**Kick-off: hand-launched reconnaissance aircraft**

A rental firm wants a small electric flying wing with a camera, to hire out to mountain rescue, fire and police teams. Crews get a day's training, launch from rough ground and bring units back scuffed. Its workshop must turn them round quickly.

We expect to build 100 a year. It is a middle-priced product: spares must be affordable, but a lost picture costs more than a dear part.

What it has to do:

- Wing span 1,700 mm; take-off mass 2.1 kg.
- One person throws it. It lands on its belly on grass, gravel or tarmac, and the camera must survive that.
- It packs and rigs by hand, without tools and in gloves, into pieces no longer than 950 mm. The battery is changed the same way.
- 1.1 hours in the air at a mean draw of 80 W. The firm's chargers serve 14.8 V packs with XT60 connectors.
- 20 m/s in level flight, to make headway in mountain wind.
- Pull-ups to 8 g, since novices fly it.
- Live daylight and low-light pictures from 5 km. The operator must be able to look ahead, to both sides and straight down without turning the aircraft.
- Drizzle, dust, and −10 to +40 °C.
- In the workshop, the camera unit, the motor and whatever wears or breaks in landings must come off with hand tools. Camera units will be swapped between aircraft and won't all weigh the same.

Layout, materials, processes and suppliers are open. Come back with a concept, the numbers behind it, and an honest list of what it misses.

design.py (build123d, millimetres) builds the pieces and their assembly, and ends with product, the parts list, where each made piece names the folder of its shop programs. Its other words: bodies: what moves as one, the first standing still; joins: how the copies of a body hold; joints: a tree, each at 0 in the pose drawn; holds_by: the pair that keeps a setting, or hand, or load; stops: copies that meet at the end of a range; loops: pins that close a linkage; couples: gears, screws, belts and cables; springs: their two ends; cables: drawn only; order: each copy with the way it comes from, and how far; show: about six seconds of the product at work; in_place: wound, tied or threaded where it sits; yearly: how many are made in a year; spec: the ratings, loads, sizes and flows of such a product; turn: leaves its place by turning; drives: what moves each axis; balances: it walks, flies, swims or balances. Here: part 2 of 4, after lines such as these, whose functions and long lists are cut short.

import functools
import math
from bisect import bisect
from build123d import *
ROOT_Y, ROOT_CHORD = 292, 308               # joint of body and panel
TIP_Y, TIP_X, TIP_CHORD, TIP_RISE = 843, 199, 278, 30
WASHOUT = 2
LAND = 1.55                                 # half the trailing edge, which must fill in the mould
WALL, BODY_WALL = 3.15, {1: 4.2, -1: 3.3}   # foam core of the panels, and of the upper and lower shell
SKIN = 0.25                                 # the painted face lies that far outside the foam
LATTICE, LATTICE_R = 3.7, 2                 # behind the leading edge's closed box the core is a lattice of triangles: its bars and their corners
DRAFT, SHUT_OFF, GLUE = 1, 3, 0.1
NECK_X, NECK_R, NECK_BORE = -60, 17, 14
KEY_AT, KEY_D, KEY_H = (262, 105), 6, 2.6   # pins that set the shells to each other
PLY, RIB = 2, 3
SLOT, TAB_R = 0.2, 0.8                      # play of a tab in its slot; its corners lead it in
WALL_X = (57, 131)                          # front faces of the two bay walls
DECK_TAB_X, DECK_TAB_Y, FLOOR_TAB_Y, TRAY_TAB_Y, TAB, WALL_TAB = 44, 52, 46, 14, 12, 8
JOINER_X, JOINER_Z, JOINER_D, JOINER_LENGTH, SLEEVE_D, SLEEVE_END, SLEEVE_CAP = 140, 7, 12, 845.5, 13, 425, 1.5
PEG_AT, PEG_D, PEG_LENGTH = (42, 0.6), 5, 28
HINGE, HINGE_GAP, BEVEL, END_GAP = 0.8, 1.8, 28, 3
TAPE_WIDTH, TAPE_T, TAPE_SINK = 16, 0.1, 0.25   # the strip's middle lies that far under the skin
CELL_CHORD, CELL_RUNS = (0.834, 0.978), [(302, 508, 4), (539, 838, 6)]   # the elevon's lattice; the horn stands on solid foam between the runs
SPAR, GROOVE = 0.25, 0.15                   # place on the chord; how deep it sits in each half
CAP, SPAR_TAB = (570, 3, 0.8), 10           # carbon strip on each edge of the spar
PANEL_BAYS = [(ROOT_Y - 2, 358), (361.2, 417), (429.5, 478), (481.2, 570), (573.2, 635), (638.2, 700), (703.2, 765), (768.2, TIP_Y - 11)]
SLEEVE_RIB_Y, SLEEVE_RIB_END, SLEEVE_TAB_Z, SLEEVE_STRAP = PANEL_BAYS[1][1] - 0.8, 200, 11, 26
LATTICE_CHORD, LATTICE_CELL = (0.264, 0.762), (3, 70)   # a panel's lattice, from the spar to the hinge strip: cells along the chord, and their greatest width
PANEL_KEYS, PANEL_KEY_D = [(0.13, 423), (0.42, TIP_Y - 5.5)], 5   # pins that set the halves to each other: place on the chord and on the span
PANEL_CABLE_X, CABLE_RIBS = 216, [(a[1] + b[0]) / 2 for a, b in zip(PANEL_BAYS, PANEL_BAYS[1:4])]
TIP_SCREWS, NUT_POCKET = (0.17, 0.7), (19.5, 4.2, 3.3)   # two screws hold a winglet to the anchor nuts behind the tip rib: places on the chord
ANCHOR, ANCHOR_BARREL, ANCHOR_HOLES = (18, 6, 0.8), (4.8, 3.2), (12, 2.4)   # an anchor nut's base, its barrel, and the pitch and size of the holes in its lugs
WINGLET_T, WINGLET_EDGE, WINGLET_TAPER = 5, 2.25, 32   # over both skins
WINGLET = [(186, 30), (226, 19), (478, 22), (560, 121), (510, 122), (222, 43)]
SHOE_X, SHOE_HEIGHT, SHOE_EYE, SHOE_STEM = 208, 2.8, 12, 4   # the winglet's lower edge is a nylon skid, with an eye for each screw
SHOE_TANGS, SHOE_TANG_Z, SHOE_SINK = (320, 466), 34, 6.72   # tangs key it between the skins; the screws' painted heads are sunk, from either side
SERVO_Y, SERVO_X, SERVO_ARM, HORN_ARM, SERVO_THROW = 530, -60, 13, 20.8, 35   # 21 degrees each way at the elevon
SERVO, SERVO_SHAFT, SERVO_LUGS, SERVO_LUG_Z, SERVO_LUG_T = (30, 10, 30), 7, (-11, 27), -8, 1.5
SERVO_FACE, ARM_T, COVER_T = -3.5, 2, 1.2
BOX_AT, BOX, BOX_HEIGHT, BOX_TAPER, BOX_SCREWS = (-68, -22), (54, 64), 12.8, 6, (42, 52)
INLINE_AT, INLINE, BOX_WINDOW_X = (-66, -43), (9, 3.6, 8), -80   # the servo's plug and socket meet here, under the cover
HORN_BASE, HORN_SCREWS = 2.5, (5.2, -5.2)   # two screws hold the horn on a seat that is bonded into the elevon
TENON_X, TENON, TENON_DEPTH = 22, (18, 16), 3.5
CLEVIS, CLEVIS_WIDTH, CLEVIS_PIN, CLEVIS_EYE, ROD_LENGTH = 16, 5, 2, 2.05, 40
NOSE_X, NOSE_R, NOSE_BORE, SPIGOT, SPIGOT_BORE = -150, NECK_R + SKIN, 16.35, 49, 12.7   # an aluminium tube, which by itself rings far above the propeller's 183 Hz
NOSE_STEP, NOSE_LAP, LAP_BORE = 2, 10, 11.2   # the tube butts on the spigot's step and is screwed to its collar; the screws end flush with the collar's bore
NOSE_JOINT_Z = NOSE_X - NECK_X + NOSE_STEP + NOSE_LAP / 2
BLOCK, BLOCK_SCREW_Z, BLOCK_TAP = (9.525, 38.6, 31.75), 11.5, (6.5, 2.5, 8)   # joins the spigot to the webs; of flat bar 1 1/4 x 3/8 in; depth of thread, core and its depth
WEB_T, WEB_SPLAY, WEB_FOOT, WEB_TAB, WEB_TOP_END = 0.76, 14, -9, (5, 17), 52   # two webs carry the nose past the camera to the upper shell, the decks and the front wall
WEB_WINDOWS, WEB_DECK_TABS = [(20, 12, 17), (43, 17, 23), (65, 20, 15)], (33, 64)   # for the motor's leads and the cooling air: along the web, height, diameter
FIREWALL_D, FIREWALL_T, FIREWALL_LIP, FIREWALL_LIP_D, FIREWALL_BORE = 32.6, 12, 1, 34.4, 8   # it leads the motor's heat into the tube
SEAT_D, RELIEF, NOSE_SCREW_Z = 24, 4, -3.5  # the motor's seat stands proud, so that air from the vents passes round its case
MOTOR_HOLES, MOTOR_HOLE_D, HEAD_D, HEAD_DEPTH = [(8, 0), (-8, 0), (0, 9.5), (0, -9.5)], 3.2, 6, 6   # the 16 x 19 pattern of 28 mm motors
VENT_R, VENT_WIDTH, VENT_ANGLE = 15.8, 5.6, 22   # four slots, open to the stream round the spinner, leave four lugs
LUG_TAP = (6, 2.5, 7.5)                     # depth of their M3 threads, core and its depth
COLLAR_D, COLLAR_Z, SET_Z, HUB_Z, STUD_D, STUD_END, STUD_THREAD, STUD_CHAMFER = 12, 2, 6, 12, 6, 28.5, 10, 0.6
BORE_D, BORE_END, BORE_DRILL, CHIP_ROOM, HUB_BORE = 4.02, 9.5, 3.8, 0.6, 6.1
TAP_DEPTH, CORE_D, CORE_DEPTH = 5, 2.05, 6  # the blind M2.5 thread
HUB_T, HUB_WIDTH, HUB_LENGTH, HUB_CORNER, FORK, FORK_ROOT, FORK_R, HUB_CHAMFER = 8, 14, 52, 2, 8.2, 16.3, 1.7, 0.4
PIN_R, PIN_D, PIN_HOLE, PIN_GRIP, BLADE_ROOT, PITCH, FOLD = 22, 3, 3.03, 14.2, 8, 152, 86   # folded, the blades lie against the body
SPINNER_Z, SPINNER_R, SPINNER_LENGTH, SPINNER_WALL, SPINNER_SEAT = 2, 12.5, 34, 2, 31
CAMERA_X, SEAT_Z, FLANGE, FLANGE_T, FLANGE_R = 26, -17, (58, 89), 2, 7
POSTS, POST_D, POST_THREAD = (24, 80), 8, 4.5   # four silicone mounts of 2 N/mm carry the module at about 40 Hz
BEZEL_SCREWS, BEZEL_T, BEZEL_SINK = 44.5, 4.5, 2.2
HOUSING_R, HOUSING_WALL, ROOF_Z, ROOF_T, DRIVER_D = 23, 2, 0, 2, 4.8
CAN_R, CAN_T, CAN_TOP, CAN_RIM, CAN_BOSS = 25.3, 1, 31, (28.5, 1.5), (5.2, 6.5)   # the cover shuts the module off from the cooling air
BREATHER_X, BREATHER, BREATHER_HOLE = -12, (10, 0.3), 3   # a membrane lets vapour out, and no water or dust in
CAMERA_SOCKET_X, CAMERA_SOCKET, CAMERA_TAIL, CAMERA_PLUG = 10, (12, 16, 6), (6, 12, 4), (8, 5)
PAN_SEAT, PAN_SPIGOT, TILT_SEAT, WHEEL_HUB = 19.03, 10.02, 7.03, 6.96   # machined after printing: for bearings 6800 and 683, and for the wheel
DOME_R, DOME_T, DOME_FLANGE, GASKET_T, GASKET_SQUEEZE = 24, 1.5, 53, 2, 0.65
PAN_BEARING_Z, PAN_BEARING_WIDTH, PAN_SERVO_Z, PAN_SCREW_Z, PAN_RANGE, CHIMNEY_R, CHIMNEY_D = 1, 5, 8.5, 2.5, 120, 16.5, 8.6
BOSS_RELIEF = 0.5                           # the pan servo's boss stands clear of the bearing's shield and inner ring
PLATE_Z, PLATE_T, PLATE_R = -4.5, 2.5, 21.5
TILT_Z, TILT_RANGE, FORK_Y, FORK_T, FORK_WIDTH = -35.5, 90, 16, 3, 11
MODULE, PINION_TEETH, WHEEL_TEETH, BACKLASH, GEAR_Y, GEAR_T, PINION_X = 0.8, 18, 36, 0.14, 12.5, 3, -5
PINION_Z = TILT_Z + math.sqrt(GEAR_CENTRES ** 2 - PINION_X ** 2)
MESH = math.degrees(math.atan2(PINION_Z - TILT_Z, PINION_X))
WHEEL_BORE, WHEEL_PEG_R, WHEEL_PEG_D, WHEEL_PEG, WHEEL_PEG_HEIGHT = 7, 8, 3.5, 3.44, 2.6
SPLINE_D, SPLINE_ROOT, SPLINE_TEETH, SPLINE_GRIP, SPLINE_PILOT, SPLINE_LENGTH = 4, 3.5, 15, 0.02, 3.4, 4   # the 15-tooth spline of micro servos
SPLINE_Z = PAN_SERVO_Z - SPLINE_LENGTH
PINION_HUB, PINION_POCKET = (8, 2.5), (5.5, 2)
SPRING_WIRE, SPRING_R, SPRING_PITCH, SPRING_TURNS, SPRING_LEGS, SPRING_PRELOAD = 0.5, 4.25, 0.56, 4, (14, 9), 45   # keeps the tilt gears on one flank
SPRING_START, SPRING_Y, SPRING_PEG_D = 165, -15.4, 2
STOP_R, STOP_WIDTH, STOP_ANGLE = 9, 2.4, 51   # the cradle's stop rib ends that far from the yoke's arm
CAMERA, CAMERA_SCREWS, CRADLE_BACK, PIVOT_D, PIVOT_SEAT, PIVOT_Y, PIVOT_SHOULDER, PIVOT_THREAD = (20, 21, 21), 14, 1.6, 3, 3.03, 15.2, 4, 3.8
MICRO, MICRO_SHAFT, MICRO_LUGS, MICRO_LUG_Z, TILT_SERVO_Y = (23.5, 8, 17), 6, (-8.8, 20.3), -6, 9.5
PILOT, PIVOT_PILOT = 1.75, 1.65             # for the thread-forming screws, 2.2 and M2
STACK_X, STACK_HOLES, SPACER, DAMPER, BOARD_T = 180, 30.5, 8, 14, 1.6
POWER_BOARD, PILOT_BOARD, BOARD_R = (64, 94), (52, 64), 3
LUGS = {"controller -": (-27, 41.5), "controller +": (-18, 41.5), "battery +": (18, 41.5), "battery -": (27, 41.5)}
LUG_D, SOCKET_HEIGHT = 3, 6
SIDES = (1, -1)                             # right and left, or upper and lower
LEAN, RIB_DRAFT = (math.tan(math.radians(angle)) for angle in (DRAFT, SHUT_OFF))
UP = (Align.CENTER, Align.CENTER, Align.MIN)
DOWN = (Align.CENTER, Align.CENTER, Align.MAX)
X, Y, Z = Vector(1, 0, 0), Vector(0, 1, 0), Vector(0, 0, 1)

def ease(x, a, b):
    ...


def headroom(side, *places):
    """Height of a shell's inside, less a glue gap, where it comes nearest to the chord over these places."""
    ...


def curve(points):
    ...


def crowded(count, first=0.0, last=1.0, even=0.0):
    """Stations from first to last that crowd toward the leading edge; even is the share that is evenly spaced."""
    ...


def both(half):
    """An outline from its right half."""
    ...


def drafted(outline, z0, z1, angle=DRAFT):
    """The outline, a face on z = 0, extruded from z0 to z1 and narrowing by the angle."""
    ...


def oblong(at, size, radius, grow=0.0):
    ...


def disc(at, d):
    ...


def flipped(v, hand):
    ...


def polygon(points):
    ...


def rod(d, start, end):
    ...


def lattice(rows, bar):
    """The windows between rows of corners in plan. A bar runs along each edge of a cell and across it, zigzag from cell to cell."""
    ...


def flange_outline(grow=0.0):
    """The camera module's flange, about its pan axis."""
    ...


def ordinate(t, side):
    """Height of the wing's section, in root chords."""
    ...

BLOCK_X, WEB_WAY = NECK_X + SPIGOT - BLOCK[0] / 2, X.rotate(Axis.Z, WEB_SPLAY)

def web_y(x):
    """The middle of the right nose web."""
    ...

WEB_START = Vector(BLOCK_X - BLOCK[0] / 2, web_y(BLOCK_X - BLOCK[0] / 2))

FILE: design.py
# ---------------------------------------------------------------- panels, drawn for the right side
def chord_at(y):
    return ROOT_CHORD + (TIP_CHORD - ROOT_CHORD) * (y - ROOT_Y) / (TIP_Y - ROOT_Y)


def panel(t, y, side=0, under=0.0):
    """The point at t of the chord on the foam's upper or lower surface, so far under it, or on the chord itself."""
    flat = Vector(t, 0, ordinate(t, side) if side else 0)
    inward = Vector(ordinate(t + 1e-4, side) - flat.Z, 0, -1e-4).normalized() * side * under if under else Vector()
    root = flat * ROOT_CHORD + inward + (0, ROOT_Y, 0)
    tip = (flat * TIP_CHORD + inward).rotate(Axis.Y, -WASHOUT) + (TIP_X, TIP_Y, TIP_RISE)
    return root + (tip - root) * ((y - ROOT_Y) / (TIP_Y - ROOT_Y))


def leaning(points, y, slope):
    """The points of a section, tipped about its chord so that the end face has draft."""
    nose, tail = panel(0, y), panel(1, y)
    return [p + (0, slope * (p.Z - nose.Z - (tail.Z - nose.Z) * (p.X - nose.X) / (tail.X - nose.X)), 0) for p in points]


def outline(points, curved):
    """A closed section: a spline through the first points, and straight lines through the rest."""
    corners = points[curved - 1:] + points[:1]
    return Wire(([curve(points[:curved])] if curved > 1 else []) + [Edge.make_line(a, b) for a, b in zip(corners, corners[1:])])


def ruled(section, y0, y1, curved=1, slope=0.0):
    return Solid.make_loft([outline(leaning(section(y), y, way * slope), curved) for y, way in ((y0, 1), (y1, -1))], ruled=True)


def panel_body(side):
    """The panel ahead of its hinge, with the draft of its upper or lower shell."""
    def section(y):
        end = lambda face: HINGE - (HINGE_GAP / 2 + (0.45 if face == side else -0.2)) / chord_at(y) + 0.45 / ROOT_CHORD
        top, bottom = ([panel(t, y, face) for t in crowded(16, 0, end(face))] for face in SIDES)
        return top[::-1] + bottom[1:]
    return ruled(section, ROOT_Y + RIB, TIP_Y, 33, side * 0.6 * LEAN)


def panel_side(side):
    """All that lies above or below the panel's chords."""
    return ruled(lambda y: [panel(-0.1, y), panel(0.92, y), panel(0.92, y) + (0, 0, side * 45), panel(-0.1, y) + (0, 0, side * 45)], ROOT_Y - 25, TIP_Y + 25)


def spar_edge(y, side):
    return Vector(panel(SPAR, y).X, y, panel(SPAR, y, side).Z - side * (WALL - GROOVE))


def cable_way(y):
    return panel((PANEL_CABLE_X - panel(0, y).X) / chord_at(y), y)


def panel_keys(play):
    return [drafted(disc((p.X, p.Y), PANEL_KEY_D + 2 * play), p.Z - 1, p.Z + KEY_H + play, 10) for p in (panel(*at) for at in PANEL_KEYS)]


def panel_rooms(side):
    """What the core forms in a panel's shell: the bays, the spar's groove, and the seats of sleeve, peg, cable and nuts."""
    def bay(y):
        roof = [panel(t, y, side, WALL + (side > 0) * 2 * TAPE_SINK * ease(t, HINGE - 0.15, HINGE)) for t in crowded(12, 0.05, HINGE - 0.018, 0.5)]
        return roof + [Vector(p.X + lean, y, panel(t, y).Z - side * 2) for p, t, lean in ((roof[-1], HINGE, 0.4), (roof[0], 0.05, -0.7))]

    def groove(y):
        top, foot = spar_edge(y, side), panel(SPAR, y) - (0, 0, side * 3)
        return [top - X * 1.7, top + X * 1.7, foot + X * 2, foot - X * 2]

    rooms = [ruled(bay, y0, y1, 13, side * RIB_DRAFT) for y0, y1 in PANEL_BAYS]
    peg_end = ROOT_Y + PEG_LENGTH - 10
    rooms[0] -= drafted(oblong((PEG_AT[0], ROOT_Y), (14, 2 * (peg_end - ROOT_Y) + 8), 3), -side * 6, side * 30, -SHUT_OFF)
    if side > 0:  # the sleeve lies deep in the first rib
        rooms.append(drafted(oblong((JOINER_X, CABLE_RIBS[0]), (SLEEVE_D + 0.6, 10), 1), 0, JOINER_Z))
    else:  # the sleeve rib passes under the sleeve, down to the skin
        x, y = SLEEVE_STRAP / 2 + 1, RIB / 2 + 2
        rooms.append(drafted(polygon(both([(x, y), (-x, y)])).translate((JOINER_X, SLEEVE_RIB_Y - RIB / 2)), 9, -5, SHUT_OFF))
    rooms += [ruled(groove, ROOT_Y - 4, TIP_Y - 7, 1, side * LEAN), *(rod(6, cable_way(y - 9), cable_way(y + 9)) for y in CABLE_RIBS),
              rod(SLEEVE_D + 2 * GLUE, (JOINER_X, CABLE_RIBS[0] - 9, JOINER_Z), (JOINER_X, SLEEVE_END + GLUE, JOINER_Z)),
              rod(PEG_D + 2 * GLUE, (PEG_AT[0], ROOT_Y, PEG_AT[1]), (PEG_AT[0], peg_end + GLUE, PEG_AT[1]))]
    pocket = polygon(both([(way * NUT_POCKET[0] / 2, NUT_POCKET[1]) for way in SIDES]))
    return rooms + [drafted(pocket, -side, side * NUT_POCKET[2], SHUT_OFF).translate(p) for p in TIP_NUTS]


def hinge_plane(y, aft):
    """A frame on the hinge: y along it, x aft, z up."""
    z = aft.cross(HINGE_WAY).normalized()
    return Plane(panel(HINGE, y, 1) - z * TAPE_SINK, x_dir=HINGE_WAY.cross(z), z_dir=z)


HINGE_WAY = (panel(HINGE, TIP_Y, 1) - panel(HINGE, ROOT_Y, 1)).normalized()
MID_SPAN = (ROOT_Y + RIB + TIP_Y) / 2
TAPE = hinge_plane(MID_SPAN, panel(HINGE + 0.03, MID_SPAN, 1) - panel(HINGE - 0.03, MID_SPAN, 1))
TAPE_LENGTH = round((TIP_Y - ROOT_Y - RIB - 2 * END_GAP) / HINGE_WAY.Y - 6)
LINK = hinge_plane(SERVO_Y, panel(0.68, SERVO_Y, -1) - panel(0.48, SERVO_Y, -1))   # x lies along the lower skin
SKIN_Z = round(LINK.to_local_coords(panel(0.66, SERVO_Y, -1, -SKIN)).Z, 1)
HORN_Z = round(LINK.to_local_coords(panel(HINGE + TENON_X / chord_at(SERVO_Y), SERVO_Y - 7, -1)).Z, 1)
SERVO_Z = SKIN_Z + COVER_T + 0.2 + SERVO[1] / 2
ARM_PIN, HORN_PIN = Vector(SERVO_X, 0, SERVO_Z - SERVO_ARM), Vector(0, 0, -HORN_ARM)
TIP_NUTS = [panel(t, TIP_Y) for t in TIP_SCREWS]


def tape_recess():
    with BuildPart() as recess:
        with Locations(TAPE.offset(-TAPE_SINK / 2)):
            Box(TAPE_WIDTH + 0.4, TAPE_LENGTH + 40, 3, align=UP)
    return recess.part


def servo_well(grow, z0, z1):
    """The tapered box that holds a servo, in the frame of its linkage."""
    return drafted(oblong(BOX_AT, BOX, 6, grow - (z0 - SKIN_Z) * math.tan(math.radians(BOX_TAPER))), z0, z1, BOX_TAPER)


def panel_opening(side):
    return tape_recess() if side > 0 else servo_well(GLUE / 2, SKIN_Z - 6, SKIN_Z + 7).moved(LINK.location)


def wing_lattice(first, last, count, chords, side, under):
    """Windows through a strip of the wing, wider toward the upper or lower side."""
    rows = [[Vector(panel(t, y).X, y) for t in chords] for y in crowded(count, first, last, 1)]
    level = lambda w: panel(sum(chords) / len(chords), w.center().Y).Z
    return [drafted(w, level(w) - side * under, level(w) + side * 24, -0.6) for w in lattice(rows, LATTICE)]


@functools.cache
def panel_windows(side):
    """The lower half stays whole round the servo, and both do at the sleeve rib."""
    bays = [(max(y0, ROOT_Y + 2 * RIB) - 0.4, (SLEEVE_RIB_Y - 2 * RIB if y0 < SLEEVE_RIB_Y < y1 else y1) + 0.4) for y0, y1 in PANEL_BAYS if side > 0 or not y0 < SERVO_Y < y1]
    return [w for y0, y1 in bays for w in wing_lattice(y0, y1, math.ceil((y1 - y0) / LATTICE_CELL[1]), crowded(LATTICE_CELL[0], *LATTICE_CHORD, 1), side, 3)]


@functools.cache
def panel_shell(side):
    with BuildPart() as shell:
        add(panel_body(side))
        add(panel_side(side), mode=Mode.INTERSECT)
        for cutter in [*panel_rooms(side), panel_opening(side)]:
            add(cutter, mode=Mode.SUBTRACT)
        add(panel_windows(side), mode=Mode.SUBTRACT)
        if side > 0:
            add(panel_keys(GLUE), mode=Mode.SUBTRACT)
        else:
            add(panel_keys(0))
    return shell.part


def mirrored(shape, about=Plane.XZ):
    with BuildPart() as part:
        add(shape)
        mirror(about=about, mode=Mode.REPLACE)
    return part.part


def make_right_upper_panel():
    return panel_shell(1)


def make_right_lower_panel():
    return panel_shell(-1)


def make_left_upper_panel():
    return mirrored(panel_shell(1))


def make_left_lower_panel():
    return mirrored(panel_shell(-1))


def elevon_nose(y):
    return panel(HINGE + HINGE_GAP / 2 / chord_at(y), y, 1)


def horn_tenon(play):
    return drafted(oblong((TENON_X, 0), TENON, 1.5, play), HORN_Z - 1, HORN_Z + TENON_DEPTH + play, BOX_TAPER)


def elevon_chin(y):
    return elevon_nose(y) - (0, 0, 2 * LAND + TAPE_SINK)


def elevon_stations(y, side):
    """Places on the chord along the elevon's upper or lower face; the lower one starts behind the bevel."""
    start = HINGE + HINGE_GAP / 2 / chord_at(y)
    if side < 0:
        start += (elevon_chin(y).Z - panel(start, y, -1).Z) * math.tan(math.radians(BEVEL)) / chord_at(y)
    return crowded(5, start, 1, 1)


ELEVON_SPAN = (ROOT_Y + RIB + END_GAP, TIP_Y + PLY - END_GAP)


def elevon_cells():
    return [w for run in CELL_RUNS for w in wing_lattice(*run, CELL_CHORD, -1, 12)]


@functools.cache
def elevon_blank():
    def sections(y, way):
        top, bottom = ([panel(t, y, face) for t in elevon_stations(y, face)] for face in SIDES)
        top, bottom, (chin,) = (leaning(run, y, way * LEAN) for run in (top, bottom, [elevon_chin(y)]))
        return Wire([curve(top), Edge.make_line(top[-1], bottom[-1]), curve(bottom[::-1]), Edge.make_line(bottom[0], chin), Edge.make_line(chin, top[0])])
    with BuildPart() as elevon:
        add(Solid.make_loft([sections(ELEVON_SPAN[0], -1), sections(ELEVON_SPAN[1], 1)], ruled=True))
        add(tape_recess(), mode=Mode.SUBTRACT)
        add(horn_tenon(GLUE / 2).moved(LINK.location), mode=Mode.SUBTRACT)
    return elevon.part


@functools.cache
def make_right_elevon():
    with BuildPart() as elevon:
        add(elevon_blank())
        add(elevon_cells(), mode=Mode.SUBTRACT)
    return elevon.part


def make_left_elevon():
    return mirrored(make_right_elevon())


def wing_layer(side, span, stations, inner, outer):
    """All that lies between two heights over a strip of the panel's upper or lower surface."""
    def section(y):
        a, b = ([panel(t, y, side, -height) for t in stations(y)] for height in (inner, outer))
        return Wire([curve(a), Edge.make_line(a[-1], b[-1]), curve(b[::-1]), Edge.make_line(b[0], a[0])])
    return Solid.make_loft([section(y) for y in span], ruled=True)


@functools.cache
def wing_skin(side, inner=0.0, outer=SKIN):
    """The two skins close the panel into a torsion box; the upper one also covers the hinge strip."""
    with BuildPart() as laminate:
        add(wing_layer(side, (ROOT_Y + RIB + GLUE / 2, TIP_Y - GLUE / 2), lambda y: crowded(24, 0, HINGE - HINGE_GAP / 2 / chord_at(y)), inner, outer))
        if side < 0:
            add(panel_opening(side), mode=Mode.SUBTRACT)
    return laminate.part


@functools.cache
def elevon_skin(side, inner=0.0, outer=SKIN):
    with BuildPart() as laminate:
        add(wing_layer(side, ELEVON_SPAN, lambda y: elevon_stations(y, side), inner, outer))
        if side < 0:
            add(drafted(oblong((TENON_X, 0), TENON, 1.5, GLUE), HORN_Z + 2, HORN_Z - 6, -DRAFT).moved(LINK.location), mode=Mode.SUBTRACT)
    return laminate.part


def make_right_upper_wing_skin():
    return wing_skin(1)


def make_right_lower_wing_skin():
    return wing_skin(-1)


def make_left_upper_wing_skin():
    return mirrored(wing_skin(1))


def make_left_lower_wing_skin():
    return mirrored(wing_skin(-1))


def make_right_upper_elevon_skin():
    return elevon_skin(1)


def make_right_lower_elevon_skin():
    return elevon_skin(-1)


def make_left_upper_elevon_skin():
    return mirrored(elevon_skin(1))


def make_left_lower_elevon_skin():
    return mirrored(elevon_skin(-1))


def make_tip_rib():
    """Closes the panel, and carries the winglet's nuts."""
    stations = crowded(16, 0, HINGE - HINGE_GAP / TIP_CHORD)
    around = [(p.X, p.Z) for p in (panel(t, TIP_Y, side, -SKIN) for side, run in ((1, stations[::-1]), (-1, stations[1:])) for t in run)]
    with BuildPart() as rib:
        with BuildSketch():
            with BuildLine():
                add(curve(around))
                Line(around[-1], around[0])
            make_face()
            with Locations(*[(p.X, p.Z) for p in TIP_NUTS]):
                Circle(1.7, mode=Mode.SUBTRACT)
            for t, length, width in ((0.3, 38, 17), (0.455, 38, 15), (0.59, 26, 11)):  # lightening
                middle = (panel(t, TIP_Y, 1) + panel(t, TIP_Y, -1)) / 2
                with Locations((middle.X, middle.Z)):
                    SlotOverall(length, width, mode=Mode.SUBTRACT)
        extrude(amount=PLY, dir=(0, 0, 1))
    return rib.part


@functools.cache
def winglet_form(height):
    """All within so much of the winglet's foam face. Built flat, and alike for both sides: y is the aircraft's z."""
    foot, tip = Vector(WINGLET[2]), Vector(WINGLET[3])
    edge = Plane(foot, x_dir=(tip - foot).cross(Vector(0, 0, 1)), z_dir=tip - foot).offset(-60)
    half, land, grow = WINGLET_T / 2 - SKIN + height, LAND + height, height - SKIN
    with BuildPart() as form:
        with BuildSketch() as plan:
            Polygon(*WINGLET, align=None)
            fillet(plan.vertices().sort_by(Axis.X)[1:3], 60)
            fillet([v for v in plan.vertices() if v.X < 190 or v.X > 400], 3)
            if grow:
                offset(amount=grow)
        extrude(amount=half, both=True)
        fillet(form.edges().filter_by(Axis.Z, reverse=True), WINGLET_EDGE + grow)
        with BuildSketch(edge):
            for way in SIDES:
                Polygon(*[(x, way * z) for x, z in ((-2 * WINGLET_TAPER, 2 * half - land), (WINGLET_TAPER, 2 * land - half), (WINGLET_TAPER, 2 * half))][::way], align=None)
        extrude(amount=260, mode=Mode.SUBTRACT)
    return form.part


def shoe_strip(play):
    """The shoe's share of the winglet's lower edge."""
    toe, heel, end = (Vector(x, z + SHOE_HEIGHT + play) for x, z in WINGLET[:3])
    front, back = toe + (heel - toe) * (SHOE_X - play - toe.X) / (heel.X - toe.X), end + (end - heel).normalized() * 20
    with BuildPart() as strip:
        with BuildSketch():
            Polygon((front.X, 0), (back.X, 0), back, heel, front, align=None)
        extrude(amount=WINGLET_T, both=True)
    return strip.part


def shoe_eyes(play):
    """Eyes, their stems and the tangs."""
    with BuildPart() as eyes:
        with BuildSketch():
            for x, z, d in [*((p.X, p.Z, SHOE_EYE) for p in TIP_NUTS), *((x, SHOE_TANG_Z, SHOE_STEM) for x in SHOE_TANGS)]:
                with Locations((x, z)):
                    Circle(d / 2 + play)
                    Rectangle(SHOE_STEM + 2 * play, z, align=(Align.CENTER, Align.MAX))
        extrude(amount=WINGLET_T, both=True)
    return eyes.part


def make_winglet():
    with BuildPart() as winglet:
        add(winglet_form(0))
        add([shoe_strip(GLUE), shoe_eyes(GLUE)], mode=Mode.SUBTRACT)
    return winglet.part


def make_winglet_shoe():
    with BuildPart() as shoe:
        add([shoe_strip(0) & winglet_form(SKIN), shoe_eyes(0) & winglet_form(0)])
        with Locations(*[Plane((p.X, p.Z, side * (WINGLET_T / 2 - SKIN)), z_dir=Z * side) for p in TIP_NUTS for side in SIDES]):
            CounterSinkHole(1.7, SHOE_SINK / 2, counter_sink_angle=90)
    return shoe.part


def winglet_layer(side, inner, outer):
    """All that lies between two heights over the face that looks to the left or right, down to the shoe."""
    with BuildPart() as layer:
        add(winglet_form(outer))
        add([winglet_form(inner), shoe_strip(GLUE)], mode=Mode.SUBTRACT)
        split(bisect_by=Plane.XY, keep=Keep.TOP if side > 0 else Keep.BOTTOM)
        with Locations(*[(p.X, p.Z) for p in TIP_NUTS]):
            Hole(SHOE_SINK / 2 + SLOT)
    return layer.part


def make_winglet_left_skin():
    return winglet_layer(1, 0, SKIN)


def make_winglet_right_skin():
    return winglet_layer(-1, 0, SKIN)


SPAR_WAY = Vector(panel(SPAR, TIP_Y).X - panel(SPAR, ROOT_Y).X, TIP_Y - ROOT_Y, 0).normalized()
SPAR_ENDS, SPAR_TAB_Z = (ROOT_Y + RIB + 0.4, TIP_Y - 8), round((spar_edge(ROOT_Y, 1).Z + spar_edge(ROOT_Y, -1).Z) / 2)


def make_spar():
    """The web between two carbon caps."""
    along = lambda y: (y - ROOT_Y) / SPAR_WAY.Y
    corner = lambda y, side: (along(y), spar_edge(y, side).Z - side * (GLUE + CAP[2] + GLUE / 2))
    with BuildPart() as spar:
        with BuildSketch():
            Polygon(corner(SPAR_ENDS[0], -1), corner(SPAR_ENDS[1], -1), corner(SPAR_ENDS[1], 1), corner(SPAR_ENDS[0], 1), align=None)
            with Locations((along(ROOT_Y + 0.4), SPAR_TAB_Z)):
                RectangleRounded(2 * RIB, SPAR_TAB, TAB_R, align=(Align.MIN, Align.CENTER))
            for k in range(7):
                (u, top), (_, bottom) = (corner(520 + 44 * k, side) for side in SIDES)
                with Locations((u, (top + bottom) / 2)):
                    SlotOverall(32, 9, rotation=math.degrees(math.atan2(TIP_RISE, TIP_Y - ROOT_Y)), mode=Mode.SUBTRACT)
            with Locations((along(SLEEVE_RIB_Y - RIB / 2), SLEEVE_TAB_Z)):  # the sleeve rib's tab passes aslant
                RectangleRounded((RIB + PLY * SPAR_WAY.X) / SPAR_WAY.Y + SLOT, WALL_TAB + 1, 0.5, mode=Mode.SUBTRACT)
        extrude(amount=PLY / 2, both=True)
    return spar.part


def make_spar_cap():
    with BuildPart() as cap:
        Box(*CAP, align=(Align.MIN, Align.CENTER, Align.CENTER))
    return cap.part


def make_sleeve_rib():
    """Rings the sleeve, and leads the load of the joiner's end into the spar and both skins."""
    spar = panel(SPAR, SLEEVE_RIB_Y).X
    first, shoulder = (spar + width / 2 / SPAR_WAY.Y + GLUE / 2 for width in (CAP[1], PLY))
    share = lambda x, y: (x - panel(0, y).X) / chord_at(y)
    inside = lambda x, side, under: (x, side * min(side * panel(share(x, y), y, side, under).Z for y in (SLEEVE_RIB_Y - RIB, SLEEVE_RIB_Y)))
    top, bottom = ([inside(x, side, WALL + GLUE) for x in crowded(5, first, SLEEVE_RIB_END, 1)] for side in SIDES)
    with BuildPart() as rib:
        with BuildSketch():
            with BuildLine():
                add([curve(top), curve(bottom)])
                Line(top[0], bottom[0])
                Line(top[-1], bottom[-1])
            make_face()
            ends = [JOINER_X + way * SLEEVE_STRAP / 2 for way in (-1, 1)]
            Polygon(*(inside(x, -1, GLUE / 2) for x in ends), *((x, JOINER_Z) for x in ends[::-1]), align=None)
            with Locations((shoulder, SLEEVE_TAB_Z)):
                RectangleRounded(4 * PLY + 1, WALL_TAB - SLOT, TAB_R)
                Rectangle(PLY, WALL_TAB + 6, align=(Align.MIN, Align.CENTER))
            with Locations((JOINER_X, JOINER_Z)):
                Circle(SLEEVE_D / 2 + GLUE, mode=Mode.SUBTRACT)
        extrude(amount=RIB, dir=(0, 0, 1))
    return rib.part


def make_hinge_strip():
    with BuildPart() as strip:
        Box(TAPE_WIDTH, TAPE_LENGTH, TAPE_T)
    return strip.part


SERVO_SCREWS = [(SERVO_X - x, SERVO_FACE + SERVO_LUG_Z) for x in SERVO_LUGS]
COVER_SCREWS = [(BOX_AT[0] + i * BOX_SCREWS[0] / 2, BOX_AT[1] + j * BOX_SCREWS[1] / 2) for i in SIDES for j in SIDES]


@functools.cache
def make_right_servo_frame():
    rim, roof = SKIN_Z + COVER_T, SKIN_Z + BOX_HEIGHT
    with BuildPart() as frame:
        add(servo_well(0, rim, roof))
        add(servo_well(-1.1, SKIN_Z, roof - 1.1), mode=Mode.SUBTRACT)
        for places, foot in ((COVER_SCREWS, rim), (SERVO_SCREWS, SERVO_Z + SERVO_LUG_T / 2)):
            with BuildSketch(Plane.XY.offset(foot)), Locations(*places):
                Circle(2.6)
            extrude(amount=roof - foot)
            with Locations(*[(x, y, foot) for x, y in places]):
                Cylinder(PILOT / 2, 7, align=UP, mode=Mode.SUBTRACT)
        with BuildSketch(Plane.XY.offset(SERVO_Z + INLINE[2] / 2 + GLUE / 2)), Locations((INLINE_AT[0] - INLINE[0] / 2, INLINE_AT[1])):  # the socket's seat
            Rectangle(*INLINE[:2])
        extrude(amount=roof - SERVO_Z - INLINE[2] / 2 - 0.5)
        with BuildSketch(Plane.XY.offset(roof)), Locations((BOX_AT[0], BOX_AT[1] + 5)):
            RectangleRounded(28, 34, 6)
        extrude(amount=-2, mode=Mode.SUBTRACT)
        with Locations((BOX_WINDOW_X, BOX_AT[1] - BOX[1] / 2, SERVO_Z + 1)):
            Box(10, 6, 6, mode=Mode.SUBTRACT)  # the harness's socket passes in here
    return frame.part


def make_left_servo_frame():
    return mirrored(make_right_servo_frame())


@functools.cache
def make_right_servo_cover():
    with BuildPart() as cover:
        add(servo_well(-0.2, SKIN_Z, SKIN_Z + COVER_T))
        with BuildSketch(Plane.XZ):
            Polygon((SERVO_X - 24, SKIN_Z), (SERVO_X - 14, SKIN_Z - 9), (SERVO_X - 12, SKIN_Z - 9), (SERVO_X - 12, SKIN_Z), align=None)  # guards the arm on landing
        extrude(amount=1, both=True)
        with BuildSketch(Plane.XY.offset(SKIN_Z)):
            with Locations((SERVO_X, 0)):
                SlotOverall(19, ARM_T + 1.6)
            with Locations(*COVER_SCREWS):
                Circle(1.25)
        extrude(amount=COVER_T, mode=Mode.SUBTRACT)
    return cover.part


def make_left_servo_cover():
    return mirrored(make_right_servo_cover())


def make_horn():
    with BuildPart() as horn:
        add(drafted(oblong((TENON_X, 0), TENON, 1.5), HORN_Z - 1, HORN_Z - 1 - HORN_BASE, 0))
        with BuildSketch(Plane.XZ):
            Polygon((-1.5, -HORN_ARM + 2.6), (1, -HORN_ARM - 2.8), (TENON_X + 7, HORN_Z - 1), (TENON_X - 8, HORN_Z - 1), align=None)
            with Locations((0, -HORN_ARM)):
                Circle(3)
                Circle(CLEVIS_EYE / 2, mode=Mode.SUBTRACT)
        extrude(amount=ARM_T / 2, both=True)
        with Locations(*[(TENON_X, y, HORN_Z - 1) for y in HORN_SCREWS]):
            Hole(1.25, HORN_BASE + 1)
    return horn.part


def make_horn_seat():
    """Is bonded into the elevon, and takes the horn's screws."""
    with BuildPart() as seat:
        add(horn_tenon(0))
        with Locations(*[(TENON_X, y, HORN_Z - 2) for y in HORN_SCREWS]):
            Cylinder(PILOT / 2, TENON_DEPTH + 4, align=UP, mode=Mode.SUBTRACT)
    return seat.part


# ---------------------------------------------------------------- nose; z points forward
FIREWALL_BACK = FIREWALL_LIP - FIREWALL_T
NOSE_SCREW_ANGLES = (45, 135, 225, 315)
NOSE_PLANE = Plane((NOSE_X, 0, 0), x_dir=Y, z_dir=-X)


def radial(angle, r, z):
    """A frame whose z points away from the nose's axis."""
    return Rot(0, 0, angle) * Pos(r, 0, z) * Rot(0, 90, 0)


def make_nose_fairing():
    end = NOSE_X - NECK_X + NOSE_STEP
    with BuildPart() as fairing:
        with BuildSketch(Plane.XZ):
            Polygon((NOSE_R, 0), (NOSE_BORE + 0.3, 0), (NOSE_BORE, -0.3), (NOSE_BORE, end), (NOSE_R, end), align=None)
        revolve(axis=Axis.Z)
        with Locations(*[radial(a, NOSE_R, z) for a in NOSE_SCREW_ANGLES for z in (NOSE_SCREW_Z, NOSE_JOINT_Z)]):
            Hole(1.6, 3)
    return fairing.part


def make_nose_spigot():
    """Stays in the neck; the fairing is screwed on its collar."""
    neck, spigot = NOSE_X - NECK_X, NECK_BORE - GLUE / 2
    step, front, collar = neck + NOSE_STEP, neck + NOSE_STEP + NOSE_LAP, FIREWALL_D / 2
    with BuildPart() as part:
        with BuildSketch(Plane.XZ):
            Polygon((NOSE_R, step), (collar, step), (collar, front - 0.3), (collar - 0.3, front), (LAP_BORE, front), (LAP_BORE, step), (SPIGOT_BORE, step - SPIGOT_BORE + LAP_BORE),
                    (SPIGOT_BORE, neck - SPIGOT), (spigot - 0.4, neck - SPIGOT), (spigot, neck - SPIGOT + 0.4), (spigot, neck), (NOSE_R, neck), align=None)
        revolve(axis=Axis.Z)
        with Locations(*[radial(a, collar, NOSE_JOINT_Z) for a in NOSE_SCREW_ANGLES]):
            Hole(1.5, 6)
    return part.part


def block_screw(hand, side):
    """On the block's slanted face, with z outward; about the block's middle."""
    return Plane((0, hand * BLOCK[1] / 2, side * BLOCK_SCREW_Z), x_dir=Z, z_dir=flipped(Z.cross(WEB_WAY), hand))


def make_nose_block():
    """A collar on the nose's spigot; its sides splay with the webs."""
    splay = BLOCK[0] / 2 * WEB_WAY.Y / WEB_WAY.X
    with BuildPart() as block:
        with BuildSketch():
            Polygon(*both([(BLOCK[0] / 2, BLOCK[1] / 2 + splay), (-BLOCK[0] / 2, BLOCK[1] / 2 - splay)]), align=None)
        extrude(amount=BLOCK[2] / 2, both=True)
        with Locations(Plane.YZ):
            Hole(NECK_BORE)
        with Locations(*[block_screw(hand, side) for hand in SIDES for side in SIDES]):
            Hole(1.5, BLOCK_TAP[0])
            Hole(BLOCK_TAP[1] / 2, BLOCK_TAP[2])
    return block.part


def make_nose_web():
    """x runs aft along the web, and y is the aircraft's z. Its top edge is bonded to the upper shell, and its foot clears the camera's flange."""
    along = lambda x: (x - WEB_START.X) / WEB_WAY.X
    top = [(along(x), headroom(1, (x, web_y(x) + WEB_T / 2))) for x in crowded(8, WEB_START.X, WEB_TOP_END, 1)]
    wall, foot = along(WALL_X[0] - GLUE), -BLOCK[2] / 2
    with BuildPart() as web:
        with BuildSketch():
            with BuildLine():
                add(curve(top))
                Polyline(top[-1], (wall, WEB_TAB[1] + 3), (wall, WEB_FOOT), (along(CAMERA_X - FLANGE[0] / 2), WEB_FOOT), (along(NECK_X + SPIGOT), foot), (0, foot), top[0])
            make_face()
            with Locations((wall, sum(WEB_TAB) / 2)):
                RectangleRounded(2 * PLY, WEB_TAB[1] - WEB_TAB[0], TAB_R)
            for u, z, d in WEB_WINDOWS:
                with Locations((u, z)):
                    Circle(d / 2, mode=Mode.SUBTRACT)
            with Locations(*[(u + 0.2, -PLY / 2) for u in WEB_DECK_TABS]):
                Rectangle(WALL_TAB + SLOT, PLY + SLOT, mode=Mode.SUBTRACT)
            with Locations((along(BLOCK_X) - (WEB_T + GLUE) / 2 * WEB_WAY.Y / WEB_WAY.X, 0)), GridLocations(0, 2 * BLOCK_SCREW_Z, 1, 2):
                Circle(1.7, mode=Mode.SUBTRACT)
        extrude(amount=WEB_T / 2, both=True)
    return web.part


def make_firewall():
    with BuildPart() as firewall:
        with BuildSketch(Plane.XZ):
            Polygon((FIREWALL_BORE / 2, FIREWALL_BACK), (SEAT_D / 2, FIREWALL_BACK), (SEAT_D / 2, FIREWALL_BACK + RELIEF), (FIREWALL_D / 2 - 0.3, FIREWALL_BACK + RELIEF),
                    (FIREWALL_D / 2, FIREWALL_BACK + RELIEF + 0.3), (FIREWALL_D / 2, 0), (FIREWALL_LIP_D / 2, 0), (FIREWALL_LIP_D / 2, FIREWALL_LIP),
                    (FIREWALL_BORE / 2, FIREWALL_LIP), align=None)
        revolve(axis=Axis.Z)
        with Locations(*[(*at, FIREWALL_LIP) for at in MOTOR_HOLES]):
            CounterBoreHole(MOTOR_HOLE_D / 2, HEAD_D / 2, HEAD_DEPTH)
        with BuildSketch(Plane.XY.offset(FIREWALL_LIP)), PolarLocations(0, 4):
            SlotArc(Edge.make_circle(VENT_R, start_angle=-VENT_ANGLE, end_angle=VENT_ANGLE), VENT_WIDTH)
        extrude(amount=-FIREWALL_T, mode=Mode.SUBTRACT)
        with Locations(*[radial(a, FIREWALL_D / 2, NOSE_SCREW_Z) for a in NOSE_SCREW_ANGLES]):
            Hole(1.5, LUG_TAP[0])
            Hole(LUG_TAP[1] / 2, LUG_TAP[2])
    return firewall.part


def make_prop_adapter():
    with BuildPart() as adapter:
        with BuildSketch(Plane.XZ):
            Polygon((0, COLLAR_Z), (COLLAR_D / 2, COLLAR_Z), (COLLAR_D / 2, HUB_Z), (STUD_D / 2, HUB_Z), (STUD_D / 2, STUD_END - STUD_CHAMFER),
                    (STUD_D / 2 - STUD_CHAMFER, STUD_END), (0, STUD_END), align=None)
        revolve(axis=Axis.Z)
        with Locations(Plane((0, 0, COLLAR_Z), z_dir=(0, 0, -1))):
            Hole(BORE_D / 2, BORE_END - COLLAR_Z)
            Hole(BORE_DRILL / 2, BORE_END - COLLAR_Z + CHIP_ROOM)
        with Locations((0, 0, STUD_END)):
            Hole(1.25, TAP_DEPTH)
            Hole(CORE_D / 2, CORE_DEPTH)
        with Locations(radial(90, COLLAR_D / 2, SET_Z)):
            Hole(1.5, COLLAR_D / 2)
    return adapter.part


def make_prop_hub():
    with BuildPart() as hub:
        with BuildSketch() as plan:
            RectangleRounded(HUB_LENGTH, HUB_WIDTH, HUB_CORNER)
            with GridLocations(HUB_LENGTH, 0, 2, 1):
                RectangleRounded(HUB_LENGTH - 2 * FORK_ROOT, FORK, FORK_R, mode=Mode.SUBTRACT)
            chamfer([v for v in plan.vertices() if abs(v.X) > HUB_LENGTH / 2 - 0.1 and abs(v.Y) < FORK / 2 + 0.1], HUB_CHAMFER)
        extrude(amount=HUB_T)
        with Locations(Plane.XY.offset(HUB_T), Plane.YX):
            CounterSinkHole(HUB_BORE / 2, HUB_BORE / 2 + HUB_CHAMFER, counter_sink_angle=90)
        with Locations(*[Plane((hand * PIN_R, -hand * HUB_WIDTH / 2, HUB_T / 2), z_dir=Y * -hand) for hand in SIDES]):
            CounterSinkHole(PIN_HOLE / 2, PIN_HOLE / 2 + HUB_CHAMFER, counter_sink_angle=90)
    return hub.part

def make_spinner():
    with BuildPart() as spinner:
        with BuildSketch(Plane.XZ):
            with Locations((0, SPINNER_Z)):
                Ellipse(SPINNER_R, SPINNER_LENGTH)
                Ellipse(SPINNER_R - SPINNER_WALL, SPINNER_LENGTH - SPINNER_WALL, mode=Mode.SUBTRACT)
            with Locations((0, STUD_END)):  # is screwed down on the stud's end
                Rectangle(4.4, SPINNER_Z + SPINNER_LENGTH - STUD_END - 2.4, align=Align.MIN)
            with Locations((1.35, SPINNER_Z)):
                Rectangle(SPINNER_R, SPINNER_LENGTH, align=Align.MIN, mode=Mode.INTERSECT)
        revolve(axis=Axis.Z)
        with Locations((0, 0, SPINNER_SEAT)):
            Cylinder(2.9, 15, align=UP, mode=Mode.SUBTRACT)
            CounterSinkHole(1.35, 2.8, 4, 90)
        with Locations((0, 0, HUB_Z + HUB_T + 0.3)):
            Box(HUB_LENGTH, HUB_WIDTH + 0.6, HUB_Z + HUB_T, align=DOWN, mode=Mode.SUBTRACT)
    return spinner.part


# ---------------------------------------------------------------- camera module; z is the pan axis, x points aft
FLANGE_Z = SEAT_Z - FLANGE_T
DOME_Z = FLANGE_Z - GASKET_T + GASKET_SQUEEZE
TILT_SCREWS = [PINION_X + x for x in MICRO_LUGS]
PAN_SCREWS = [(-x, 0) for x in MICRO_LUGS]
PAN_LUG_Z, TILT_LUG_Y = PAN_SERVO_Z - MICRO_LUG_Z, TILT_SERVO_Y + MICRO_LUG_Z


def make_camera_housing():
    outer, top = HOUSING_R + HOUSING_WALL, PAN_BEARING_Z + PAN_BEARING_WIDTH
    with BuildPart() as housing:
        with BuildSketch(Plane.XY.offset(FLANGE_Z)):
            add(flange_outline())
            Circle(outer, mode=Mode.SUBTRACT)
            with GridLocations(*POSTS, 2, 2):
                Circle(1.7, mode=Mode.SUBTRACT)
            with GridLocations(BEZEL_SCREWS, BEZEL_SCREWS, 2, 2):
                Circle(1.25, mode=Mode.SUBTRACT)
        extrude(amount=FLANGE_T)
        with BuildSketch(Plane.XZ):  # wall, roof and the seat of bearing 6800
            Polygon((HOUSING_R, FLANGE_Z), (outer, FLANGE_Z), (outer, ROOF_Z + ROOF_T), (11.5, ROOF_Z + ROOF_T), (11.5, top + 1.5), (8.2, top + 1.5), (8.2, top),
                    (PAN_SEAT / 2, top), (PAN_SEAT / 2, ROOF_Z + 0.5), (PAN_SEAT / 2 + 0.5, ROOF_Z), (HOUSING_R, ROOF_Z), align=None)
        revolve(axis=Axis.Z)
        for at, foot in zip(PAN_SCREWS, (top + BOSS_RELIEF, ROOF_Z + ROOF_T)):
            with Locations((*at, PAN_LUG_Z)):
                Cylinder(2.5, PAN_LUG_Z - foot, align=DOWN)
                Hole(PILOT / 2, 6.5)
        with BuildSketch(Plane.XY.offset(ROOF_Z + ROOF_T)):  # the arm that carries the bearing's seat across the slot
            Circle(outer - 0.5)
            Circle(PAN_SEAT / 2 + 1, mode=Mode.SUBTRACT)
            Polygon((0, 0), (-2 * outer, outer), (-2 * outer, -outer), align=None, mode=Mode.INTERSECT)
        extrude(amount=top - ROOF_Z - ROOF_T - 0.5)
        with BuildSketch(Plane.XY.offset(ROOF_Z)):  # the ends of this slot stop the yoke
            sweep_by = PAN_RANGE + 4
            SlotArc(Edge.make_circle(CHIMNEY_R, start_angle=-sweep_by, end_angle=sweep_by), CHIMNEY_D + 0.8)
        extrude(amount=top - ROOF_Z, mode=Mode.SUBTRACT)
        with BuildSketch(Plane.XZ), Locations(*[(x, PINION_Z) for x in TILT_SCREWS]):  # a driver reaches the tilt servo's screws
            Circle(DRIVER_D / 2)
        extrude(amount=outer + 1, mode=Mode.SUBTRACT)
    return housing.part


def make_camera_cover():
    """The bezel's screws draw its bosses down on the housing's flange, and its rim on a gasket."""
    rim, outer = SEAT_Z + GASKET_T - GASKET_SQUEEZE, CAN_R + CAN_T
    with BuildPart() as cover:
        with BuildSketch(Plane.XZ) as section:
            Polygon((CAN_R, rim), (CAN_RIM[0], rim), (CAN_RIM[0], rim + CAN_RIM[1]), (outer, rim + CAN_RIM[1]), (outer, CAN_TOP), (0, CAN_TOP), (0, CAN_TOP - CAN_T),
                    (CAN_R, CAN_TOP - CAN_T), align=None)
            fillet([v for v in section.vertices() if v.X > 0 and v.Y > 0], 2.5)
        revolve(axis=Axis.Z)
        with BuildSketch(Plane.XY.offset(rim)):
            with PolarLocations(BEZEL_SCREWS / math.sqrt(2), 4, 45):
                Rectangle(BEZEL_SCREWS / math.sqrt(2) - CAN_R - CAN_T / 2, CAN_BOSS[0] / 2, align=(Align.MAX, Align.CENTER))
        extrude(amount=SEAT_Z + CAN_BOSS[1] - rim)
        with Locations((0, 0, SEAT_Z)), GridLocations(BEZEL_SCREWS, BEZEL_SCREWS, 2, 2):
            Cylinder(CAN_BOSS[0] / 2, CAN_BOSS[1], align=UP)
            Cylinder(PILOT / 2, CAN_BOSS[1], align=UP, mode=Mode.SUBTRACT)
        with BuildSketch(Plane.XY.offset(CAN_TOP)):
            with Locations((CAMERA_SOCKET_X, 0)):
                Rectangle(CAMERA_TAIL[0] + 2 * SLOT, CAMERA_TAIL[1] + 2 * SLOT)
            with Locations((BREATHER_X, 0)):
                Circle(BREATHER_HOLE / 2)
        extrude(amount=-CAN_T, mode=Mode.SUBTRACT)
    return cover.part


def make_cover_gasket():
    with BuildPart() as gasket:
        with BuildSketch():
            Circle(CAN_RIM[0])
            Circle(CAN_R, mode=Mode.SUBTRACT)
        extrude(amount=GASKET_T)
    return gasket.part


def spline_points(grow=0.0):
    """The corners of a micro servo's spline; a gap lies along x."""
    tooth = ((SPLINE_ROOT / 2, 0), (SPLINE_D / 2, 0.35), (SPLINE_D / 2, 0.65))
    return [Vector(r + grow, 0).rotate(Axis.Z, (k + share) * 360 / SPLINE_TEETH) for k in range(SPLINE_TEETH) for r, share in tooth]


def about_tilt(r, angle, y):
    """A point at r from the tilt axis; the angle runs from aft through upward."""
    return Vector(r, y, 0).rotate(Axis.Y, -angle)


# The spring's first leg bears on a peg of the yoke, and its second on the end of the cradle's stop rib.
STOP_END = 450 - STOP_ANGLE - TILT_RANGE
SPRING_WRAP = 360 * SPRING_TURNS + STOP_END - SPRING_START - math.degrees(math.acos((SPRING_R + SPRING_WIRE / 2 + STOP_WIDTH / 2) / STOP_R))
SPRING_PEG = about_tilt(SPRING_R + SPRING_WIRE / 2 + SPRING_PEG_D / 2, SPRING_START, -FORK_Y) + about_tilt(SPRING_LEGS[0] - 1.5, SPRING_START - 90, 0)


def spring_path():
    """First leg, coil and second leg."""
    height = SPRING_PITCH * SPRING_WRAP / 360
    coil = Edge.make_helix(SPRING_PITCH, height, SPRING_R, lefthand=True).moved(Plane(Y * SPRING_Y, x_dir=about_tilt(1, SPRING_START, 0), z_dir=Y).location)
    return [Edge.make_line(coil @ 0 - (coil % 0) * SPRING_LEGS[0], coil @ 0), coil, Edge.make_line(coil @ 1, coil @ 1 + (coil % 1) * SPRING_LEGS[1])]


def make_tilt_spring():
    path = spring_path()
    with BuildPart() as spring:
        for run in path:
            with BuildSketch(Plane(run @ 0, z_dir=run % 0)):
                Circle(SPRING_WIRE / 2)
            sweep(path=run, is_frenet=True)
    return spring.part


def make_camera_yoke():
    with BuildPart() as yoke:
        with BuildSketch(Plane.XZ):
            Polygon((0, PLATE_Z), (PLATE_R, PLATE_Z), (PLATE_R, PLATE_Z + PLATE_T), (6.2, PLATE_Z + PLATE_T), (6.2, PAN_BEARING_Z), (PAN_SPIGOT / 2, PAN_BEARING_Z),
                    (PAN_SPIGOT / 2, PAN_SERVO_Z - 1.5), (4.5, PAN_SERVO_Z - 1), (0, PAN_SERVO_Z - 1), align=None)
        revolve(axis=Axis.Z)
        for hand in SIDES:
            with BuildSketch(Plane.XZ.offset(-hand * FORK_Y)), Locations((0, TILT_Z)):
                Circle(FORK_WIDTH / 2)
                Rectangle(FORK_WIDTH, PLATE_Z - TILT_Z, align=(Align.CENTER, Align.MIN))
                Circle(TILT_SEAT / 2, mode=Mode.SUBTRACT)
            extrude(amount=-hand * FORK_T)
        for x in TILT_SCREWS:
            with Locations((x, TILT_LUG_Y, PINION_Z - 3)):
                Box(5, 6.4, PLATE_Z - PINION_Z + 3, align=(Align.CENTER, Align.MIN, Align.MIN))
            add(rod(PILOT, (x, TILT_LUG_Y, PINION_Z), (x, GEAR_Y, PINION_Z)), mode=Mode.SUBTRACT)
        add(rod(SPRING_PEG_D, SPRING_PEG + Z * TILT_Z, SPRING_PEG + (0, 2, TILT_Z)))
        with Locations((CHIMNEY_R, 0, ROOF_Z + ROOF_T + 1)):  # leads the cables out, and passes their JST GH plugs
            Cylinder(CHIMNEY_D / 2, ROOF_Z + ROOF_T + 1 - PLATE_Z, align=DOWN)
            Hole(CHIMNEY_D / 2 - 0.9, 12)
        with BuildSketch(Plane.XY.offset(SPLINE_Z)):
            Polygon(*spline_points(-SPLINE_GRIP), align=None, rotation=180)
        extrude(amount=SPLINE_LENGTH, mode=Mode.SUBTRACT)
        with Locations(Plane((0, 0, PLATE_Z), z_dir=(0, 0, -1))):
            CounterBoreHole(1.1, 2.3, PAN_SCREW_Z - PLATE_Z, SPLINE_Z - PLATE_Z)
    return yoke.part


def make_camera_cradle():
    """About the tilt axis, which is y; the lens looks along -x."""
    inside, back = CAMERA[1] / 2 + 0.3, CAMERA[0] / 2
    with BuildPart() as cradle:
        with BuildSketch(Plane.XZ):
            Circle(back + 0.5)
            Rectangle(back + CRADLE_BACK, 2 * back - 2, align=(Align.MIN, Align.CENTER))
        extrude(amount=GEAR_Y, both=True)
        with Locations((back, 0, 0)):
            Box(40, 2 * inside, 40, align=(Align.MAX, Align.CENTER, Align.CENTER), mode=Mode.SUBTRACT)
        for hand in SIDES:
            add(rod(WHEEL_HUB, (0, hand * GEAR_Y, 0), (0, hand * (GEAR_Y + GEAR_T), 0)))
            chamfer(cradle.edges().sort_by(Axis.Y)[-1 if hand > 0 else 0], 0.4)
            add(rod(4.2, (0, hand * GEAR_Y, 0), (0, hand * FORK_Y, 0)))
        add([rod(PIVOT_PILOT, Y * -FORK_Y, Y * FORK_Y), *(rod(PIVOT_SEAT, Y * hand * PIVOT_Y, Y * hand * FORK_Y) for hand in SIDES)], mode=Mode.SUBTRACT)
        peg = Vector(WHEEL_PEG_R, 0, 0).rotate(Axis.Y, -MESH)
        add(rod(WHEEL_PEG, peg + (0, GEAR_Y, 0), peg + (0, GEAR_Y + WHEEL_PEG_HEIGHT, 0)))
        chamfer(cradle.edges(Select.LAST).sort_by(Axis.Y)[-1], 0.4)
        with BuildSketch(Plane.XZ.offset(GEAR_Y)):  # the ends of this rib meet the left arm of the yoke
            SlotArc(Edge.make_circle(STOP_R, start_angle=90 + STOP_ANGLE, end_angle=STOP_END), STOP_WIDTH)
        extrude(amount=FORK_Y + FORK_T / 2 - GEAR_Y)
        with Locations(Plane.YZ.offset(back + CRADLE_BACK)):
            Hole(2.5, 3)
            with GridLocations(CAMERA_SCREWS, 0, 2, 1):
                Hole(1.1, 3)
    return cradle.part


def gear_outline(teeth):
    """Involute teeth at 20 degrees; the first points along x."""
    pitch = MODULE * teeth / 2
    base, tip, root = pitch * math.cos(math.radians(20)), pitch + MODULE, pitch - 1.25 * MODULE
    involute = lambda r: math.tan(math.acos(min(base / r, 1))) - math.acos(min(base / r, 1))
    half = lambda r: (math.pi * MODULE / 2 - BACKLASH) / (2 * pitch) + involute(pitch) - involute(r)
    at = lambda r, a: Vector(r * math.cos(a), r * math.sin(a))
    radii = [root + (tip - root) * k / 5 for k in range(6)]
    edges = []
    for k in range(teeth):
        a, step = 2 * math.pi * k / teeth, 2 * math.pi / teeth
        rise, fall = [at(r, a - half(r)) for r in radii], [at(r, a + half(r)) for r in radii[::-1]]
        edges += [curve(rise), Edge.make_three_point_arc(rise[-1], at(tip, a), fall[0]), curve(fall),
                  Edge.make_three_point_arc(fall[-1], at(root, a + step / 2), at(root, a + step - half(root)))]
    return Face(Wire(edges))


def make_tilt_pinion():
    with BuildPart() as pinion:
        extrude(gear_outline(PINION_TEETH), amount=GEAR_T)
        Cylinder(PINION_HUB[0] / 2, PINION_HUB[1], align=DOWN)
        extrude(polygon(spline_points(-SPLINE_GRIP)), amount=GEAR_T, both=True, mode=Mode.SUBTRACT)
        with Locations((0, 0, GEAR_T)):
            Hole(PINION_POCKET[0] / 2, PINION_POCKET[1])
    return pinion.part


def make_tilt_wheel():
    with BuildPart() as wheel:
        extrude(gear_outline(WHEEL_TEETH), amount=GEAR_T)
        Hole(WHEEL_BORE / 2)
        with Locations((WHEEL_PEG_R, 0)):
            Hole(WHEEL_PEG_D / 2)
    return wheel.part


def make_dome_bezel():
    with BuildPart() as bezel:
        with BuildSketch():
            RectangleRounded(FLANGE[0], FLANGE[0], FLANGE_R)
            Circle(DOME_R + 0.3, mode=Mode.SUBTRACT)
            with GridLocations(BEZEL_SCREWS, BEZEL_SCREWS, 2, 2):
                Circle(1.25, mode=Mode.SUBTRACT)
        extrude(amount=-BEZEL_T)
        Cylinder(DOME_FLANGE / 2 + 0.4, FLANGE_Z - DOME_Z + DOME_T, align=DOWN, mode=Mode.SUBTRACT)
        with Locations((0, 0, -BEZEL_T)), GridLocations(BEZEL_SCREWS, BEZEL_SCREWS, 2, 2):
            Cylinder(2.4, BEZEL_SINK, align=UP, mode=Mode.SUBTRACT)
    return bezel.part


def make_dome_gasket():
    with BuildPart() as gasket:
        with BuildSketch():
            Circle(DOME_FLANGE / 2)
            Circle(HOUSING_R, mode=Mode.SUBTRACT)
        extrude(amount=GASKET_T)
    return gasket.part


# ---------------------------------------------------------------- boards
def board(size, lugs=()):
    with BuildPart() as part:
        with BuildSketch():
            RectangleRounded(*size, BOARD_R)
            with GridLocations(STACK_HOLES, STACK_HOLES, 2, 2):
                Circle(1.6, mode=Mode.SUBTRACT)
            for at in lugs:
                with Locations(at):
                    Circle(LUG_D / 2, mode=Mode.SUBTRACT)
        extrude(amount=BOARD_T)
    return part.part


def make_power_board():
    return board(POWER_BOARD, LUGS.values())


def make_autopilot_board():
    return board(PILOT_BOARD)


# ---------------------------------------------------------------- bought parts
def turned(*profile):
    with BuildPart() as part:
        with BuildSketch(Plane.XZ):
            Polygon(*profile, align=None)
        revolve(axis=Axis.Z)
    return part.part


def tube(d, bore, length):
    return turned((bore / 2, 0), (d / 2, 0), (d / 2, length), (bore / 2, length))


def outer_ring(d, bore, width):
    return turned((bore / 2, 0), (d / 2 - 0.3, 0), (d / 2, 0.3), (d / 2, width - 0.3), (d / 2 - 0.3, width), (bore / 2, width))


def sleeve(length, capped):
    """Its mouths are eased for the joiner."""
    r, bore = SLEEVE_D / 2, JOINER_D / 2 + 0.05
    end = [(0, length), (0, length - SLEEVE_CAP), (bore, length - SLEEVE_CAP)] if capped else [(bore + 0.15, length), (bore, length - 0.6)]
    return turned((bore, 0.6), (bore + 0.15, 0), (r - 0.15, 0), (r, 0.6), (r, length - 0.6), (r - 0.15, length), *end)


def make_joiner():
    r = JOINER_D / 2
    return turned((r - 1, 0), (r - 0.6, 0), (r, 1.5), (r, JOINER_LENGTH - 1.5), (r - 0.6, JOINER_LENGTH), (r - 1, JOINER_LENGTH))


def dowel(d, length):
    return turned((0, 0), (0.4 * d, 0), (d / 2, d / 10), (d / 2, length - d / 10), (0.4 * d, length), (0, length))


def screw(d, length, head, key, point=None):
    """The head's profile runs from the shank outward and up; key is across the flats of its socket, or 0 for a cross recess."""
    point, top = point or (0.38 * d, 0.12 * d), head[-1][1]
    with BuildPart() as part:
        add(turned((0, -length), (point[0], -length), (d / 2, point[1] - length), *head, (0, top)))
        with BuildSketch(Plane.XY.offset(top)):
            if key:
                RegularPolygon(key / 2, 6, major_radius=False)
            else:
                Rectangle(d, 0.5)
                Rectangle(0.5, d)
        extrude(amount=-0.4 * d, mode=Mode.SUBTRACT)
    return part.part


def button_screw(length):
    return screw(3, length, [(1.5, 0), (2.85, 0), (2.85, 0.25), (2.6, 0.66), (1.3, 1.65)], 2)


def tapping_screw(length):
    return screw(2.2, length, [(1.1, 0), (2.1, 0), (2.1, 1.06), (1.4, 1.83)], 0, (0.2, 1.76))


def pan_screw(length):
    return screw(2, length, [(1, 0), (2, 0), (2, 0.72), (1.2, 1.6)], 0)


def hexagon(flats, bore, length):
    with BuildPart() as part:
        with BuildSketch():
            RegularPolygon(flats / 2, 6, major_radius=False)
            Circle(bore / 2, mode=Mode.SUBTRACT)
        extrude(amount=length)
    return part.part


def case(size, radius=1.5):
    with BuildPart() as part:
        with BuildSketch():
            RectangleRounded(size[0], size[1], radius)
        extrude(amount=size[2])
    return part.part


def make_pivot_pin():
    """A shoulder screw; its shoulder bears on z = 0."""
    return screw(2, PIVOT_THREAD, [(1, 0), (PIVOT_D / 2 - 0.15, 0), (PIVOT_D / 2, 0.15), (PIVOT_D / 2, PIVOT_SHOULDER), (2.5, PIVOT_SHOULDER), (2.5, PIVOT_SHOULDER + 1.5)], 2)


def lock_nut():
    with BuildPart() as nut:
        add(hexagon(10, STUD_D, 5.2))
        add(turned((STUD_D / 2, 5.2), (4.7, 5.2), (4, 7), (STUD_D / 2, 7)))
    return nut.part


def make_anchor_nut():
    """Its base is bonded on at z = 0, and the epoxy keys into the holes of its lugs."""
    with BuildPart() as nut:
        with BuildSketch():
            SlotOverall(*ANCHOR[:2])
            with GridLocations(ANCHOR_HOLES[0], 0, 2, 1):
                Circle(ANCHOR_HOLES[1] / 2, mode=Mode.SUBTRACT)
        extrude(amount=ANCHOR[2])
        Cylinder(ANCHOR_BARREL[0] / 2, ANCHOR_BARREL[1], align=UP)
        Hole(1.5)
    return nut.part


def make_blade_pin():
    """Its head bears on z = 0; the groove takes an E-clip."""
    r = PIN_D / 2
    return turned((0, -1), (2.5, -1), (2.5, 0), (r, 0), (r, PIN_GRIP), (1.15, PIN_GRIP), (1.15, PIN_GRIP + 0.65), (r, PIN_GRIP + 0.65), (r, PIN_GRIP + 1.5),
                  (r - 0.3, PIN_GRIP + 1.8), (0, PIN_GRIP + 1.8))


def e_clip(groove, outside, thickness):
    with BuildPart() as clip:
        with BuildSketch():
            Circle(outside / 2)
            Circle(groove / 2, mode=Mode.SUBTRACT)
            Rectangle(outside / 2, round(0.86 * groove, 1), align=(Align.MIN, Align.CENTER), mode=Mode.SUBTRACT)
        extrude(amount=thickness)
    return clip.part
